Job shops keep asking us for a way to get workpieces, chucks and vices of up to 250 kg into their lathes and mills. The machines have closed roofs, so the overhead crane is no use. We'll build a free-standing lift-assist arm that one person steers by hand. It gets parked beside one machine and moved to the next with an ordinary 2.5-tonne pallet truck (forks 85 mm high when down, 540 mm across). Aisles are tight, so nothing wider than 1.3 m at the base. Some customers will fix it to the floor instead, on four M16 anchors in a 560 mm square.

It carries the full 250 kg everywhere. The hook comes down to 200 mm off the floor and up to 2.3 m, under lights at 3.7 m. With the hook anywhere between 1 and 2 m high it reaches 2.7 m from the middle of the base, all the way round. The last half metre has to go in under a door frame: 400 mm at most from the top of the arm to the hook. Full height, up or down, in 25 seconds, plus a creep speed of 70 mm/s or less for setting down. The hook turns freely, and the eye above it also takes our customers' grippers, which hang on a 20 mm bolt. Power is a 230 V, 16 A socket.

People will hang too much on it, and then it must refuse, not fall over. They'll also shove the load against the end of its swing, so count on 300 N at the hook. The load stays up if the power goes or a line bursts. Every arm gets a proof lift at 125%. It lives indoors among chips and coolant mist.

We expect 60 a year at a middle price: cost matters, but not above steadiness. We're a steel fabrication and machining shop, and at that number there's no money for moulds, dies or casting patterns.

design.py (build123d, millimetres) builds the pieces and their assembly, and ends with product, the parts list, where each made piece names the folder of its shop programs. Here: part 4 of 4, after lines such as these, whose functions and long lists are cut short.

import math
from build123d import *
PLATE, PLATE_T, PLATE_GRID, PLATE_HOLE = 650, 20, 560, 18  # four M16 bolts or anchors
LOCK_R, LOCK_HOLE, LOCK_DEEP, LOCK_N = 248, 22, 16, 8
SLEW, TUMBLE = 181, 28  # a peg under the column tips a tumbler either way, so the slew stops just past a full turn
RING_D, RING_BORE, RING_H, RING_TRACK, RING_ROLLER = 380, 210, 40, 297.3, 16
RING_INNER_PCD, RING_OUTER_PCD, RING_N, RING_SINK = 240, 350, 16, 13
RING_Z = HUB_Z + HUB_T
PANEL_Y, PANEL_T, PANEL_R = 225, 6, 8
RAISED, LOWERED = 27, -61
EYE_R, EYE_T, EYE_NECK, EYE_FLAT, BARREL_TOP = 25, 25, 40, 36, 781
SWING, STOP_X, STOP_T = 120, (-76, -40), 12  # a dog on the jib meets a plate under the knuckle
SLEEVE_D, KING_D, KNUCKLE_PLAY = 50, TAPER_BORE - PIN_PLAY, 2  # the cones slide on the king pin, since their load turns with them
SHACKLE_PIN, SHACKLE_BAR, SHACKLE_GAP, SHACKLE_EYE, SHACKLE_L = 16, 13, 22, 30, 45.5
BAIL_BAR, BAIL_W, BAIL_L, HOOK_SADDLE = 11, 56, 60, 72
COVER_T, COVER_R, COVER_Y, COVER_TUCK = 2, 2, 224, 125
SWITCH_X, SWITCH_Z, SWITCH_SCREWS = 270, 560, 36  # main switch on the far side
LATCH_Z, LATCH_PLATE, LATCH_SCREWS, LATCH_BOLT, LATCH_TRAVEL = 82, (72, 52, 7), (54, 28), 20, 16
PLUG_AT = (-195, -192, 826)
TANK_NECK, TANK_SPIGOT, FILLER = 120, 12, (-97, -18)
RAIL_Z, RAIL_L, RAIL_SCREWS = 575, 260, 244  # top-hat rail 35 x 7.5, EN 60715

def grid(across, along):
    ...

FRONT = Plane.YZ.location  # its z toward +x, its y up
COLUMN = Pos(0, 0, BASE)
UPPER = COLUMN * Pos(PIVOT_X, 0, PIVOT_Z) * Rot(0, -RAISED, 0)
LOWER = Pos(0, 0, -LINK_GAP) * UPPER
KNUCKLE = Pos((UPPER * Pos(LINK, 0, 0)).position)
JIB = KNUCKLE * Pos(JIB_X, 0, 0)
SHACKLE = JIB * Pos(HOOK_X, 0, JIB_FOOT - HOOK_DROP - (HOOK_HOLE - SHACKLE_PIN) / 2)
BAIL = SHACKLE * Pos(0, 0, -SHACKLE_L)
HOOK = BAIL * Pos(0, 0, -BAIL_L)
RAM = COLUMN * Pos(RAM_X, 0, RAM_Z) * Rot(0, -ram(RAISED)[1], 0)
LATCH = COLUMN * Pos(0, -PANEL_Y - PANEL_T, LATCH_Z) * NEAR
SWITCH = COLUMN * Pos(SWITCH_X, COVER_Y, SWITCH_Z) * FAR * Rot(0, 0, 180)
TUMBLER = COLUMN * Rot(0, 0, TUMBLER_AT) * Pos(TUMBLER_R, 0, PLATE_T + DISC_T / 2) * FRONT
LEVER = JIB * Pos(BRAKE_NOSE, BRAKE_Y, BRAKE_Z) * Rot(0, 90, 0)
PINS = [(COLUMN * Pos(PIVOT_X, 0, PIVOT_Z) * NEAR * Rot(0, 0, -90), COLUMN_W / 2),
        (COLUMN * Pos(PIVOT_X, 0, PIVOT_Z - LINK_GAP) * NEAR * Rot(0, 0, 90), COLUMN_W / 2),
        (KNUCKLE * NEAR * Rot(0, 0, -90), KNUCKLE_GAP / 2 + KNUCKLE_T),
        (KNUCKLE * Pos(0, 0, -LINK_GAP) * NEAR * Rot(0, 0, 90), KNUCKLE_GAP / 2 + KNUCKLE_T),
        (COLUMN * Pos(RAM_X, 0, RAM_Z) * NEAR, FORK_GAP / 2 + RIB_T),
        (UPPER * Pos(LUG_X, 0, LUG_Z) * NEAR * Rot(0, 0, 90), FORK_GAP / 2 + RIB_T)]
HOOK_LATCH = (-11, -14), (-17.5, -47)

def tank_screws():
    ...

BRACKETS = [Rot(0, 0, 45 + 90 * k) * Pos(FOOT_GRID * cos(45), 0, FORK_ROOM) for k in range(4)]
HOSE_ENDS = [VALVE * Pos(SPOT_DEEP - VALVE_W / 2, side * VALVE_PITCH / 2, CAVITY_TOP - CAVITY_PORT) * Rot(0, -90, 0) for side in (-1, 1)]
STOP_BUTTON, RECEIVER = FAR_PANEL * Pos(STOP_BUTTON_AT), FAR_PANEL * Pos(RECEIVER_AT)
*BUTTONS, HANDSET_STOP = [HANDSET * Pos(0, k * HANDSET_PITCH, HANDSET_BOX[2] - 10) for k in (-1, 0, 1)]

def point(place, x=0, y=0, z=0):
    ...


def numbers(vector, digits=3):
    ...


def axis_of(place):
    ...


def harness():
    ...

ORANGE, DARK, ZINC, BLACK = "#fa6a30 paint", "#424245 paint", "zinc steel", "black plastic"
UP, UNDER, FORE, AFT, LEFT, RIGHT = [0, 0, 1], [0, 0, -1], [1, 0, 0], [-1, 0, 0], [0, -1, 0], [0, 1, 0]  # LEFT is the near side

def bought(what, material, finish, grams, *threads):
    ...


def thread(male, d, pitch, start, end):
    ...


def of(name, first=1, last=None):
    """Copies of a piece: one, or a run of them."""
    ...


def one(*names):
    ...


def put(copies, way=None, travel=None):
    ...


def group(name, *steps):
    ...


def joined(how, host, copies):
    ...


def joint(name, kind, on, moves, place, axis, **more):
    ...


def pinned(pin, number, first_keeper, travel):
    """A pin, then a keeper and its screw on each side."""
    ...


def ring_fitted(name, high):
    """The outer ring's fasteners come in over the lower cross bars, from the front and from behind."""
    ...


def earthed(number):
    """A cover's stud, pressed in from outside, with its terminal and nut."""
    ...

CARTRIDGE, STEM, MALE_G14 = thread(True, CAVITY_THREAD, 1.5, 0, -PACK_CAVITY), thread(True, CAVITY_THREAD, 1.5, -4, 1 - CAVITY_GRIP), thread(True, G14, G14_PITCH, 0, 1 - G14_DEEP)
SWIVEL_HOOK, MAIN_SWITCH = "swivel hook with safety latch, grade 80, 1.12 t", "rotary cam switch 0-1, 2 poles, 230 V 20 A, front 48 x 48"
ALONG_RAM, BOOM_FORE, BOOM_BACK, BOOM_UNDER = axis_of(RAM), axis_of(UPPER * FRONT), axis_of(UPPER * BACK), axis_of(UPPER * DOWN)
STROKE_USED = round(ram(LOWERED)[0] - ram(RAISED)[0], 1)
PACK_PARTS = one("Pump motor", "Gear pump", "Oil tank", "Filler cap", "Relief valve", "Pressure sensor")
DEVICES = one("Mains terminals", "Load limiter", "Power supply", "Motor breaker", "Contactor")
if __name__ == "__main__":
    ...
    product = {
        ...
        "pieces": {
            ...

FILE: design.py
            "Gear pump": bought("gear pump group 1, 1.1 cc, 210 bar, tang shaft, with suction pipe and strainer", "aluminium", "aluminium", 1300),
            "Oil tank": bought("power pack tank 5 l, neck 120 with seal, for oil ISO VG 32", "steel", "black paint", 3800, thread(False, 18, 1.5, (FILLER[0], 0, FILLER[1]), (FILLER[0], 0, FILLER[1] - 12))),
            "Filler cap": bought("breather cap M18x1.5", "PP", "red plastic", 20, thread(True, 18, 1.5, 0, -10)),
            "Lowering valve": bought("solenoid seat valve cartridge M20x1.5, normally closed, 24 V 15 W, with manual release", "steel", BLACK, 420, CARTRIDGE),
            "Relief valve": bought("relief valve cartridge M20x1.5, set to 138 bar and sealed", "steel", ZINC, 160, CARTRIDGE),

            "Pressure sensor": bought("pressure transmitter G1/4, 0 to 160 bar, 24 V, 4 to 20 mA, with plug M12", "steel", "stainless steel", 80, MALE_G14),
            "Inclinometer": bought("inclinometer, 90 degrees each way, 24 V, 4 to 20 mA, with plug M12", "aluminium", "black paint", 90),
            "Load limiter": bought("crane load limiter for pressure and boom angle, 24 V 3 W, relay output, rail clip", "PC", "grey plastic", 140),
            "Inverter": bought("frequency inverter 230 V single-phase to three-phase, 1.1 kW, with filter and motor protection", "PC", "grey plastic", 1100),
            "Top-hat rail": bought("top-hat rail 35 x 7.5 x 260, EN 60715", "steel", ZINC, 92),
            "Mains terminals": bought("terminal block, 5 poles with earth, 2.5 mm2, 24 A, rail clip", "PA6", "grey plastic", 45),
            "Motor breaker": bought("motor circuit breaker 10 to 16 A, 230 V, rail clip", "PA6", "grey plastic", 260),
            "Power supply": bought("rail power supply 230 V to 24 V 60 W, fused, rail clip", "PC", "grey plastic", 190),
            "Contactor": bought("contactor 12 A AC-3, 25 A AC-1, coil 24 V 5 W, rail clip", "PA6", "white plastic", 480),
            "Earth terminal": bought("ring terminal M4, 1.5 mm2, insulated", "copper", "tin", 1),
            "Gland nut": bought("hex lock nut M16x1.5, 19 across flats, 2.8 high", "brass", "nickel", 3, thread(False, 16, 1.5, 0, 2.8)),
            "Grommet": bought("rubber grommet 18 for a hole of 25, tube wall 10", "rubber", "black rubber", 6),
            "Head grommet": bought("rubber grommet 18 for a hole of 25, wall 10", "rubber", "black rubber", 6),
            "Hose grommet": bought("rubber grommet 14 for a hole of 20, sheet 2", "rubber", "black rubber", 2),
            "Cable bush": bought("rubber strain-relief bush for a cable of 7 and a hole of 12", "rubber", "black rubber", 1),
            "Mains plug": bought("mains plug CEE 7/7, 230 V 16 A, on a cord 3 x 1.5 mm2", "PVC", BLACK, 45),
            "Main switch body": bought(MAIN_SWITCH, "PA6", "grey plastic", 70,
                                       *[thread(False, 4, 0.7, (x, y, -COVER_T), (x, y, -COVER_T - 12)) for x, y in grid(SWITCH_SCREWS, SWITCH_SCREWS)]),
            "Main switch shaft": bought(MAIN_SWITCH, "steel", ZINC, 4),
            "Main switch plate": bought("cam switch front plate 48 x 48", "PA6", "yellow plastic", 12),
            "Main switch knob": bought("cam switch knob for a square shaft", "PA6", "red plastic", 8),
        },
        "bodies": {
            "base": one("Ballast slab"),
            "tumbler": one("Slew tumbler"),
            "column": one("Slewing outer ring", "Grease nipple", "Column flange", "Slew peg", "Column tube", "Latch panel", "Side panel", "Head cap", "Head web", "Latch housing",
                          "Lead hanger", "Cylinder pin", "Valve block", "Flow regulator", "Holding valve", "Gallery plug", "Pack carrier", "Pack plate", "Pack manifold",
                          "Control tray", "Control lid", "Top-hat rail", "Inverter", "Head grommet", "Relay board", "Front cover", "Rear cover", "Type shield", "Main switch body",
                          "Main switch plate", "Handset", "Handset magnet", "Radio receiver", "Cable bush", "Emergency stop body", "Button nut") + PACK_PARTS + DEVICES
                      + [copy for name, count in {"Outer ring screw": RING_N, "Ring washer": RING_N, "Cross bar": 4, "Head cheek": 2, "Cylinder lug": 2, "Head plug": 2, "Latch screw": 4,
                                                  "Hanger screw": 2, "Head pin": 2, "Pin keeper": 4, "Keeper screw": 4, "Valve screw": 2, "Neck O-ring": 2, "Nose O-ring": 2,
                                                  "Hose end": 2, "Hose elbow": 2, "Hose grommet": 2, "Carrier screw": 4, "Rubber mount": 4, "Mount nut": 8,
                                                  "Pack screw": 2, "Motor screw": 4, "Pump screw": 2, "Tank screw": 4, "Receiver screw": 2, "Inverter screw": 2,
                                                  "Tray screw": 4, "Lid screw": 4, "Rail screw": 2, "Board standoff": 4, "Board screw": 4, "Cable gland": 13,
                                                  "Earth terminal": 6, "Earth screw": 4, "Earth stud": 2, "Earth nut": 2, "Lowering valve": 2,
                                                  "Gland nut": 11, "Grommet": 3, "Front post": 4, "Rear post": 4, "Cover washer": 8, "Cover nut": 8, "Switch screw": 4}.items()
                         for copy in of(name, 1, count)]
                      + of("Pin keeper", 9, 10) + of("Keeper screw", 9, 10),
            "upper link": one("Upper link tube", "Tail cap", "Head boss", "Knuckle boss", "Inclinometer") + of("Tail rib", 1, 2) + of("Link bush", 1, 4) + of("Cylinder pin", 2)
                          + of("Nose cap", 1, 2) + of("Pin keeper", 11, 12) + of("Keeper screw", 11, 12) + of("Inclinometer screw", 1, 2)
                          + of("Gap guard", 1, 2) + of("Guard screw", 1, 8) + of("Warning sign", 1, 2),
            "lower link": one("Lower link tube") + of("Head boss", 2) + of("Knuckle boss", 2) + of("Link bush", 5, 8),
            "barrel": one("Cylinder barrel", "Burst valve") + of("Hose elbow", 3, 4),
            "rod": one("Piston rod"),
            "knuckle": one("Knuckle front", "Stop plate", "Brake collar") + of("Pin keeper", 5, 8) + of("Keeper screw", 5, 8)
                       + [copy for name in ("Knuckle cheek", "Bearing block", "Bearing cup", "Bearing seal", "Knuckle pin") for copy in of(name, 1, 2)],
            "lever": one("Lever stud", "Lever handle"),
            "jib": one("Jib tube", "Jib cap", "Jib sleeve", "Jib gusset", "Jib strap", "Hook lug", "King pin", "King cap", "King screw", "King collar", "King nut", "Dome grip",
                       "King set screw", "Bearing spacer", "Bearing shim", "Drum screw", "Stop dog", "Distance ring", "Distance sleeve") + of("Handle nut", 1, 4)
                   + [copy for name in ("Bearing cone", "Handle clamp", "Handle tube", "Hand grip", "Handle stud") for copy in of(name, 1, 2)],
            "shackle": one("Shackle bow", "Shackle bolt", "Shackle nut"),
            "bail": one("Hook bail"),
            "hook": one("Hook"),
            "hook latch": one("Hook latch"),
            "latch bolt": one("Latch bolt"),
            "main switch": one("Main switch shaft", "Main switch knob"),
            "plug": one("Mains plug"),
            **{f"button {k}": of("Button cap", k) for k in (1, 2)},
            "handset stop": one("Handset stop"),
            "emergency stop": one("Emergency stop head"),
        },
        # Welds are MAG fillets, except for an 8 mm butt weld in the bevelled lower edge of each foot bracket. Screws without a lock nut go in with threadlocker.
        "joins": joined("weld", "Ballast slab-1", of("Corner leg", 1, 4) + of("Foot bracket", 1, 4)) + joined("weld", "Index disc-1", one("Floor plate"))
                 + joined("weld", "Column tube-1", one("Column flange", "Latch panel", "Side panel", "Head cap") + of("Cross bar", 1, 4) + of("Head cheek", 1, 2) + of("Cylinder lug", 1, 2))
                 + joined("weld", "Column flange-1", one("Latch panel", "Side panel", "Slew peg")) + joined("weld", "Head cap-1", one("Head web"))
                 + joined("weld", "Head web-1", of("Head cheek", 1, 2))
                 + joined("weld", "Upper link tube-1", one("Head boss", "Knuckle boss", "Tail cap") + of("Tail rib", 1, 2) + of("Nose cap", 1, 2))
                 + joined("weld", "Knuckle boss-1", of("Nose cap", 1, 2))
                 + joined("weld", "Lower link tube-1", of("Head boss", 2) + of("Knuckle boss", 2))
                 + joined("weld", "Knuckle front-1", of("Knuckle cheek", 1, 2)) + joined("weld", "Stop plate-1", of("Knuckle cheek", 1, 2) + of("Bearing block", 2))
                 + [[block, side, "weld"] for block in of("Bearing block", 1, 2) for side in of("Knuckle cheek", 1, 2)]
                 + joined("weld", "Jib tube-1", one("Jib cap", "Jib sleeve", "Jib gusset", "Hook lug", "Stop dog")) + joined("weld", "Jib gusset-1", one("Jib strap"))
                 + [[f"Handle tube-{k}", f"Handle clamp-{k}", "weld"] for k in (1, 2)]
                 + [[bush, boss, "press"] for k, boss in enumerate(("Head boss-1", "Knuckle boss-1", "Head boss-2", "Knuckle boss-2")) for bush in of("Link bush", 2 * k + 1, 2 * k + 2)]
                 + [[f"{part}-{k}", f"{seat}-{k}", "press"] for k in (1, 2) for part, seat in (("Bearing cup", "Bearing block"), ("Bearing seal", "Bearing block"), ("Hand grip", "Handle tube"))]
                 + [[f"Head plug-{k}", f"Head cheek-{k}", "snap"] for k in (1, 2)] + joined("press", "Side panel-1", one("Cable bush")) + joined("press", "Index disc-1", one("Tumbler pin"))
                 + joined("snap", "Rear cover-1", of("Hose grommet", 1, 2)) + joined("magnet", "Column tube-1", one("Handset magnet"))
                 + joined("press", "Main switch shaft-1", one("Main switch knob")) + [["Earth stud-1", "Front cover-1", "press"], ["Earth stud-2", "Rear cover-1", "press"]]
                 + joined("press", "Control tray-1", of("Board standoff", 1, 4)) + joined("clamp", "Top-hat rail-1", DEVICES) + joined("glue", "Rear cover-1", one("Type shield"))
                 + [[f"Warning sign-{k}", f"Gap guard-{k}", "glue"] for k in (1, 2)],
        "joints": [
            joint("slew", "hinge", "base", "column", COLUMN * Pos(0, 0, RING_Z + RING_H / 2), UP, range=[-SLEW, SLEW]),  # so the mains lead winds half a turn at most
            joint("tumbler", "hinge", "base", "tumbler", TUMBLER, axis_of(TUMBLER), range=[-TUMBLE, TUMBLE]),
            joint("lift", "hinge", "column", "upper link", UPPER, LEFT, range=[LOWERED - RAISED, 0]),
            joint("lower link", "hinge", "column", "lower link", LOWER, LEFT),
            joint("knuckle", "hinge", "upper link", "knuckle", KNUCKLE, LEFT),
            joint("cylinder foot", "hinge", "column", "barrel", RAM, LEFT),
            joint("cylinder", "slide", "barrel", "rod", RAM * Pos(0, 0, BARREL_TOP), ALONG_RAM, range=[0, STROKE_USED]),  # the piston meets its stops about 1 mm beyond each end
            joint("jib swing", "hinge", "knuckle", "jib", JIB, UP, range=[-SWING, SWING], holds_by=one("Brake collar", "Bearing spacer")),
            # Hanging down, the lever is just free. A quarter turn toward the knuckle's middle clamps the jib with about 100 N m, and its tip stays 15 inside the gusset's sweep.
            joint("jib clamp", "screw", "knuckle", "lever", LEVER, FORE, pitch=1.25, range=[0, 4320], comes_out=True, after={"jib swing": -90}),
            joint("shackle", "hinge", "jib", "shackle", SHACKLE, LEFT, range=[-45, 45], slack=True),
            joint("bail", "hinge", "shackle", "bail", BAIL * Pos(0, 0, BAIL_BAR / 2), FORE, range=[-20, 20], slack=True),
            joint("hook swivel", "hinge", "bail", "hook", HOOK, UP),
            joint("hook latch", "hinge", "hook", "hook latch", HOOK * Pos(HOOK_LATCH[0][0], 0, HOOK_LATCH[0][1]), LEFT, range=[0, 45], holds_by=one("Hook", "Hook latch")),
            joint("slew lock", "screw", "column", "latch bolt", LATCH * Pos(0, 0, LOCK_R - PANEL_Y - PANEL_T), UNDER, pitch=2 * LATCH_TRAVEL, range=[0, 180],
                  holds_by=one("Latch housing", "Latch bolt")),  # half a turn of its handle lets it drop into the disc
            joint("plug", "ball", "column", "plug", COLUMN * Pos(PLUG_AT) * Pos(0, 0, 56), UP, slack=True),
            joint("main switch", "hinge", "column", "main switch", SWITCH, RIGHT, range=[0, 90]),
            *[joint(f"button {k + 1}", "slide", "column", f"button {k + 1}", place, LEFT, range=[0, 4]) for k, place in enumerate(BUTTONS)],
            *[joint(name, "slide", "column", name, place, LEFT, range=[0, 4]) for name, place in (("handset stop", HANDSET_STOP), ("emergency stop", STOP_BUTTON))],
        ],
        "loops": [{"between": ["lower link", "knuckle"], "at": numbers(point(PINS[3][0])), "axis": LEFT},
                  {"between": ["rod", "upper link"], "at": numbers(point(PINS[5][0])), "axis": LEFT}],
        "stops": [{"joint": "jib swing", "at": side * SWING, "between": one("Stop dog", "Stop plate")} for side in (-1, 1)],
        # at each end of the slew, the peg has tipped the tumbler over until its heel lies on the floor plate
        "followers": [{"joint": "tumbler", "between": one("Slew tumbler", "Slew peg"), "pushed": True}],
        # 250 kg ask 124 bar on the rod side with the boom raised, 108 with it level and 75 with it down; the base tips at 427 kg with the boom level.
        # From pressure and boom angle the load limiter works out the hook's load; 0.3 s over 275 kg (16.7 kN at the most) stop the lift until the load is lowered.
        # Behind it, the relief valve opens at 138 bar (17.3 kN): no angle of the boom lets less than 20.8 kN lift the rear feet.
        # The inverter ramps the pump up in 0.5 s, to 12.5 Hz for the slow step and 50 for the fast: 2.9 l/min, 38 mm/s at the rod and about 165 at the hook.
        # The regulator lets 2 l/min down at the most, so a sudden stop adds a fifth to the load. The holding valve on the column holds the load if the pack's hose
        # fails or the pack is changed; the burst valve on the cylinder shuts if the short hose between them fails.
        "drives": [{"joint": "cylinder", "by": one("Cylinder barrel", "Piston rod"), "rated": 16700, "peak": 17300, "speed": 38, "brake": True}],
        "tools": [{"on": "Hook-1", "at": numbers(point(HOOK, 0, 0, -HOOK_SADDLE)), "payload_kg": 250}],
        "carries": [{"on": one("Hook"), "newtons": 2452}],
        # Mains, 230 V 16 A: plug, lead 3G1.5, terminals, main switch (4 x 1.5), breaker, contactor, inverter (11 A); the earth goes to the inverter,
        # to screws of its own in the tray and the column, and to a stud in each cover.
        # Pump motor, 3 x 230 V 1.1 kW, 4.2 A: inverter, which also guards it against overload, screened cable 4G1.5, whose earth bridges the rubber mounts.
        # Control, 24 V 2.5 A: rail supply, fuse on the relay board, emergency stop (2 x 0.75), radio receiver (7 x 0.5). The receiver's stop relays open on the
        # handset's stop, when the radio link is lost and when the emergency stop cuts its supply, and stay open until the handset starts it again.
        # They feed the contactor's coil (0.2 A) and every relay, so a stop takes away both the inverter's mains and its run input, and shuts all valves.
        # Up and fast up: relays K1 and K2, to the inverter's inputs (3 x 0.5). Down: K3, to the holding valve (0.35 A) and the slow lowering valve (0.65 A).
        # Fast down: K4, to the second lowering valve (0.65 A). Each valve has a cable 2 x 0.75.
        # Load limiter: its contact lies in series with K1's coil (4 x 0.5); pressure sensor and inclinometer have a cable 3 x 0.34 each.
        # The last three lines are hoses DN6 with two wire braids, for 400 bar and bends of 75.
        # A cable of several cores is one line, and ends at the terminal or plug that takes them all
        "cables": harness(),
        "order": [
            *[group(f"foot {k}", put(of("Foot pad", k) + of("Foot stud", k)), put(of("Foot nut", k), UP, 80)) for k in range(1, 5)],
            group("base", put(one("Ballast slab")), put(of("Corner leg", 1, 4), UNDER, 130),
                  *[put(of("Foot bracket", k + 1), axis_of(place * FRONT), 60) for k, place in enumerate(BRACKETS)],
                  *[put([f"@foot {k}"], UNDER, 190) for k in range(1, 5)],
                  *[put(of("Level housing", k) + of("Level vial", k), UP, 30) for k in (1, 2)], put(of("Level screw", 1, 4), UP, 30)),
            group("pedestal", put(one("Index disc")), put(one("Floor plate"), UNDER, 30), put(one("Slew tumbler"), UP, 50), put(one("Tumbler pin"), axis_of(TUMBLER), 100),
                  put(one("Slewing hub"), UP, 30), put(one("Slewing outer ring", "Slewing inner ring"), UP, 50), put(of("Inner ring screw", 1, RING_N), UP, 90)),
            group("column frame", put(one("Column tube")), put(one("Column flange"), UNDER, 40), put(one("Slew peg"), UNDER, 20), put(one("Head cap"), UP, 20), put(one("Head web"), UP, 20),
                  put(of("Head cheek", 1), LEFT, 30), put(of("Head cheek", 2), RIGHT, 30), put(of("Cylinder lug", 1, 2), AFT, 120),
                  put(of("Cross bar", 1, 2), FORE, 130), put(of("Cross bar", 3, 4), AFT, 130), put(one("Latch panel"), LEFT, 160), put(one("Side panel"), RIGHT, 160)),
            group("upper link", put(one("Upper link tube")), put(of("Nose cap", 1, 2), BOOM_FORE, 70),
                  put(one("Head boss", "Knuckle boss"), LEFT, 130), put(of("Tail rib", 1, 2), BOOM_UNDER, 30),
                  put(one("Tail cap"), BOOM_BACK, 20), put(["Link bush-1", "Link bush-3"], LEFT, 70), put(["Link bush-2", "Link bush-4"], RIGHT, 70),
                  put(one("Inclinometer"), RIGHT, 50), put(of("Inclinometer screw", 1, 2), RIGHT, 50),
                  put(of("Gap guard", 1), LEFT, 30), put(of("Gap guard", 2), RIGHT, 30),
                  put(of("Guard screw", 1, 4), LEFT, 30), put(of("Guard screw", 5, 8), RIGHT, 30),
                  put(of("Warning sign", 1), LEFT, 20), put(of("Warning sign", 2), RIGHT, 20)),
            group("lower link", put(one("Lower link tube")), put(of("Head boss", 2) + of("Knuckle boss", 2), LEFT, 130),
                  put(["Link bush-5", "Link bush-7"], LEFT, 70), put(["Link bush-6", "Link bush-8"], RIGHT, 70)),
            group("cylinder", put(one("Cylinder barrel", "Piston rod")), put(one("Burst valve"), RIGHT, 40)),
            *[group(f"cartridge {k}", put(one(name)), put(of("Neck O-ring", k), FORE, 40), put(of("Nose O-ring", k), FORE, 15))
              for k, name in ((1, "Flow regulator"), (2, "Holding valve"))],
            group("valve", put(one("Valve block")), put(one("Gallery plug"), UNDER, 20), put(["@cartridge 1", "@cartridge 2"], AFT, 40)),
            group("jib frame", put(one("Jib tube")), put(one("Jib sleeve"), AFT, 40), put(one("Jib cap"), FORE, 20), put(one("Hook lug"), UNDER, 20),
                  put(one("Stop dog"), UP, 20), put(one("Jib gusset"), UP, 30), put(one("Jib strap"), UP, 20)),
            group("knuckle", put(one("Knuckle front")), put(of("Bearing block", 1, 2), AFT, 30), put(of("Knuckle cheek", 1), LEFT, 20), put(of("Knuckle cheek", 2), RIGHT, 20),
                  put(one("Stop plate"), UNDER, 20), put(one("Brake collar"), AFT, 190), put(one("Bearing spacer"), UP, 330), put(one("Bearing shim"), UP, 40),
                  put(one("Bearing cup", "Bearing cone"), UP, 40), put(of("Bearing cup", 2) + of("Bearing cone", 2), UNDER, 50),
                  put(one("Bearing seal"), UP, 20), put(of("Bearing seal", 2), UNDER, 30), put(one("Distance ring"), UNDER, 30), put(one("Lever stud", "Lever handle"), FORE, 70),
                  {"put": ["@jib frame"], "path": [[0, 0, -KNUCKLE_PLAY / 2], [110, 0, 0]]}, put(one("Distance sleeve"), UP, 30), put(one("King pin"), UP, 540),
                  put(one("King cap"), UP, 20), put(one("King screw"), UP, 40), put(one("King collar"), UNDER, 60), put(one("King nut"), UNDER, 50),
                  put(one("King set screw", "Drum screw"), AFT, 130), put(one("Dome grip"), UNDER, 50)),
            *[group(f"handle {k}", put(of("Handle clamp", k)), put(of("Handle tube", k), side, 20)) for k, side in ((1, LEFT), (2, RIGHT))],
            group("carrier", put(one("Pack carrier")), put(of("Rubber mount", 1, 4), AFT, 30), put(of("Mount nut", 1, 4), FORE, 30)),
            group("power pack", put(one("Pack manifold")), put(one("Pump motor"), UP, 50), put(of("Motor screw", 1, 4), UNDER, 80), put(one("Gear pump"), UNDER, 50),
                  put(of("Pump screw", 1, 2), UNDER, 200), put(one("Oil tank"), UNDER, 250), {"put": one("Filler cap"), "path": [[0, 0, 15], [-60, 0, 0]]},
                  *[put(of("Tank screw", k + 1), axis_of(place), 60) for k, place in enumerate(tank_screws())],
                  put(of("Lowering valve", 1, 2), LEFT, 100), put(one("Relief valve"), AFT, 80), put(one("Pressure sensor"), RIGHT, 40),
                  put(one("Pack plate"), FORE, 20), put(of("Pack screw", 1, 2), FORE, 30)),
            group("rail", put(one("Top-hat rail")), *[put([device], LEFT, RAIL_L) for device in DEVICES]),
            group("control box", put(one("Control tray")), put(of("Board standoff", 1, 4), AFT, 20), put(of("Cable gland", 1, 3), LEFT, 20), put(of("Cable gland", 4, 11), RIGHT, 20),
                  {"put": of("Gland nut", 1, 3), "path": [[0, 15, 0], [130, 0, 0]]}, {"put": of("Gland nut", 4, 11), "path": [[0, -15, 0], [130, 0, 0]]},
                  put(["@rail"], FORE, 145), put(one("Earth terminal", "Relay board", "Inverter"), FORE, 145),
                  put(of("Rail screw", 1, 2) + one("Earth screw") + of("Board screw", 1, 4) + of("Inverter screw", 1, 2), FORE, 155)),
            group("front cover", put(one("Front cover")), *earthed(1), {"put": one("Main switch body", "Main switch shaft"), "path": [[0, -30, 0], [-220, 0, 0]]},
                  put(one("Main switch plate"), RIGHT, 30), put(of("Switch screw", 1, 4) + one("Main switch knob"), RIGHT, 40)),
            group("rear cover", put(one("Rear cover")), *earthed(2), put(one("Type shield"), LEFT, 10), put(of("Hose grommet", 1, 2), FORE, 50)),

            put(["@base"]), put(["@pedestal"], UP, 40), put(of("Plate washer", 1, 4), UP, 20), put(of("Plate bolt", 1, 4), UP, 70),
            put(["@column frame"], UP, 60), put(one("Grease nipple"), UP, 20), *ring_fitted("Ring washer", 90), *ring_fitted("Outer ring screw", 130),
            put(one("Latch housing", "Latch bolt"), LEFT, 110), put(of("Latch screw", 1, 4), LEFT, 110),
            put(one("Head grommet"), UP, 380), put(of("Grommet", 1, 3), RIGHT, 20), put(of("Cable gland", 12, 13), AFT, 130),
            put(one("Emergency stop body", "Emergency stop head"), RIGHT, 60), {"put": one("Button nut"), "path": [[0, -50, 0], [-150, 0, 0]]},
            put(one("Cable bush"), RIGHT, 20), put(one("Radio receiver"), RIGHT, 30), put(of("Receiver screw", 1, 2), RIGHT, 60),
            put(["@lower link"], FORE, 130), *pinned("Head pin", 2, 3, 210),
            put(["@upper link"], UP, 520), *pinned("Head pin", 1, 1, 210),
            put(["@knuckle"], FORE, 110), *pinned("Knuckle pin", 1, 5, 150), *pinned("Knuckle pin", 2, 7, 150),
            put(["@valve"], AFT, 200), put(of("Valve screw", 1, 2), AFT, 150),
            put(["@cylinder"], AFT, 250), *pinned("Cylinder pin", 1, 9, 140), *pinned("Cylinder pin", 2, 11, 140),
            put(one("Lead hanger"), AFT, 130), put(of("Hanger screw", 1, 2), AFT, 130),
            put(["@carrier"], AFT, 130), put(of("Carrier screw", 1, 4), AFT, 130), put(["@power pack"], AFT, 130),
            {"put": of("Mount nut", 5, 6), "path": [[-20, 0, 0], [0, 120, 0]]}, {"put": of("Mount nut", 7, 8), "path": [[-20, 0, 0], [0, -120, 0]]},
            put(of("Hose end", 1, 2) + of("Hose elbow", 1, 4), RIGHT, 60),
            put(["@control box"], FORE, 130), put(of("Tray screw", 1, 4), FORE, 130), put(one("Control lid"), FORE, 150),
            put(of("Lid screw", 1, 2), LEFT, 110), put(of("Lid screw", 3, 4), RIGHT, 110),
            put(["@handle 1"], LEFT, 30), put(of("Handle stud", 1, 2), RIGHT, 100), put(["@handle 2"], RIGHT, 40),
            put(of("Handle nut", 1, 2), LEFT, 30), put(of("Handle nut", 3, 4), RIGHT, 30), put(of("Hand grip", 1, 2), UNDER, 110),
            put(one("Handset", "Handset magnet", "Handset stop") + of("Button cap", 1, 2), RIGHT, 30),
            group("hook", put(one("Shackle bow")), {"put": one("Hook bail", "Hook", "Hook latch"), "path": [[0, -10.3, 0], [0, 0, 80]],
                                                    "turn": {"at": numbers(point(SHACKLE, 0, 0, SHACKLE_GAP / 2 - SHACKLE_L)), "axis": FORE, "angle": 90}}),
            put(["@hook"], UNDER, 50), put(one("Shackle bolt"), RIGHT, 80), put(one("Shackle nut"), LEFT, 30),
            put(of("Earth terminal", 2, 3), FORE, 130), put(of("Earth screw", 2, 3), FORE, 130), put(of("Earth terminal", 4), AFT, 130), put(of("Earth screw", 4), AFT, 130),
            put(of("Front post", 1, 4), FORE, 260), put(of("Rear post", 1, 4), AFT, 310), put(["@front cover"], FORE, 280), put(["@rear cover"], AFT, 330),
            put(of("Cover washer", 1, 4), FORE, 20), put(of("Cover washer", 5, 8), AFT, 20), put(of("Cover nut", 1, 4), FORE, 20), put(of("Cover nut", 5, 8), AFT, 20),
            put(one("Head plug"), LEFT, 20), put(of("Head plug", 2), RIGHT, 20), put(one("Mains plug"), LEFT, 100),
        ],
        "show": [{"move": {"cylinder": 560}, "seconds": 2}, {"move": {"cylinder": 170}, "seconds": 1.2}, {"move": {"slew": -70, "jib swing": 100}, "seconds": 1.6},
                 {"move": {"cylinder": 280, "jib swing": -45, "hook swivel": 90}, "seconds": 1.4},
                 {"move": {"cylinder": 0, "slew": 0, "jib swing": 0, "hook swivel": 0}, "seconds": 1.8}],
        "spec": {"grams": 2346000, "volts": 230, "watts": 1600, "mates": [["Floor plate-1", f"holes {PLATE_GRID}"]],
                 "loads": [{"in": "Cylinder barrel-1", "bar": 160}, {"joint": "jib swing", "newton_metres": 360}],  # a shove of 300 N at the hook, against the jib's stop
                 "flows": [{"of": "oil", "bar": 160, "bore": 4, "in": numbers(point(HOSE_ENDS[0], 0, 0, 30)), "out": numbers(point(HOSE_ENDS[1], 0, 0, 30))}]},
    }
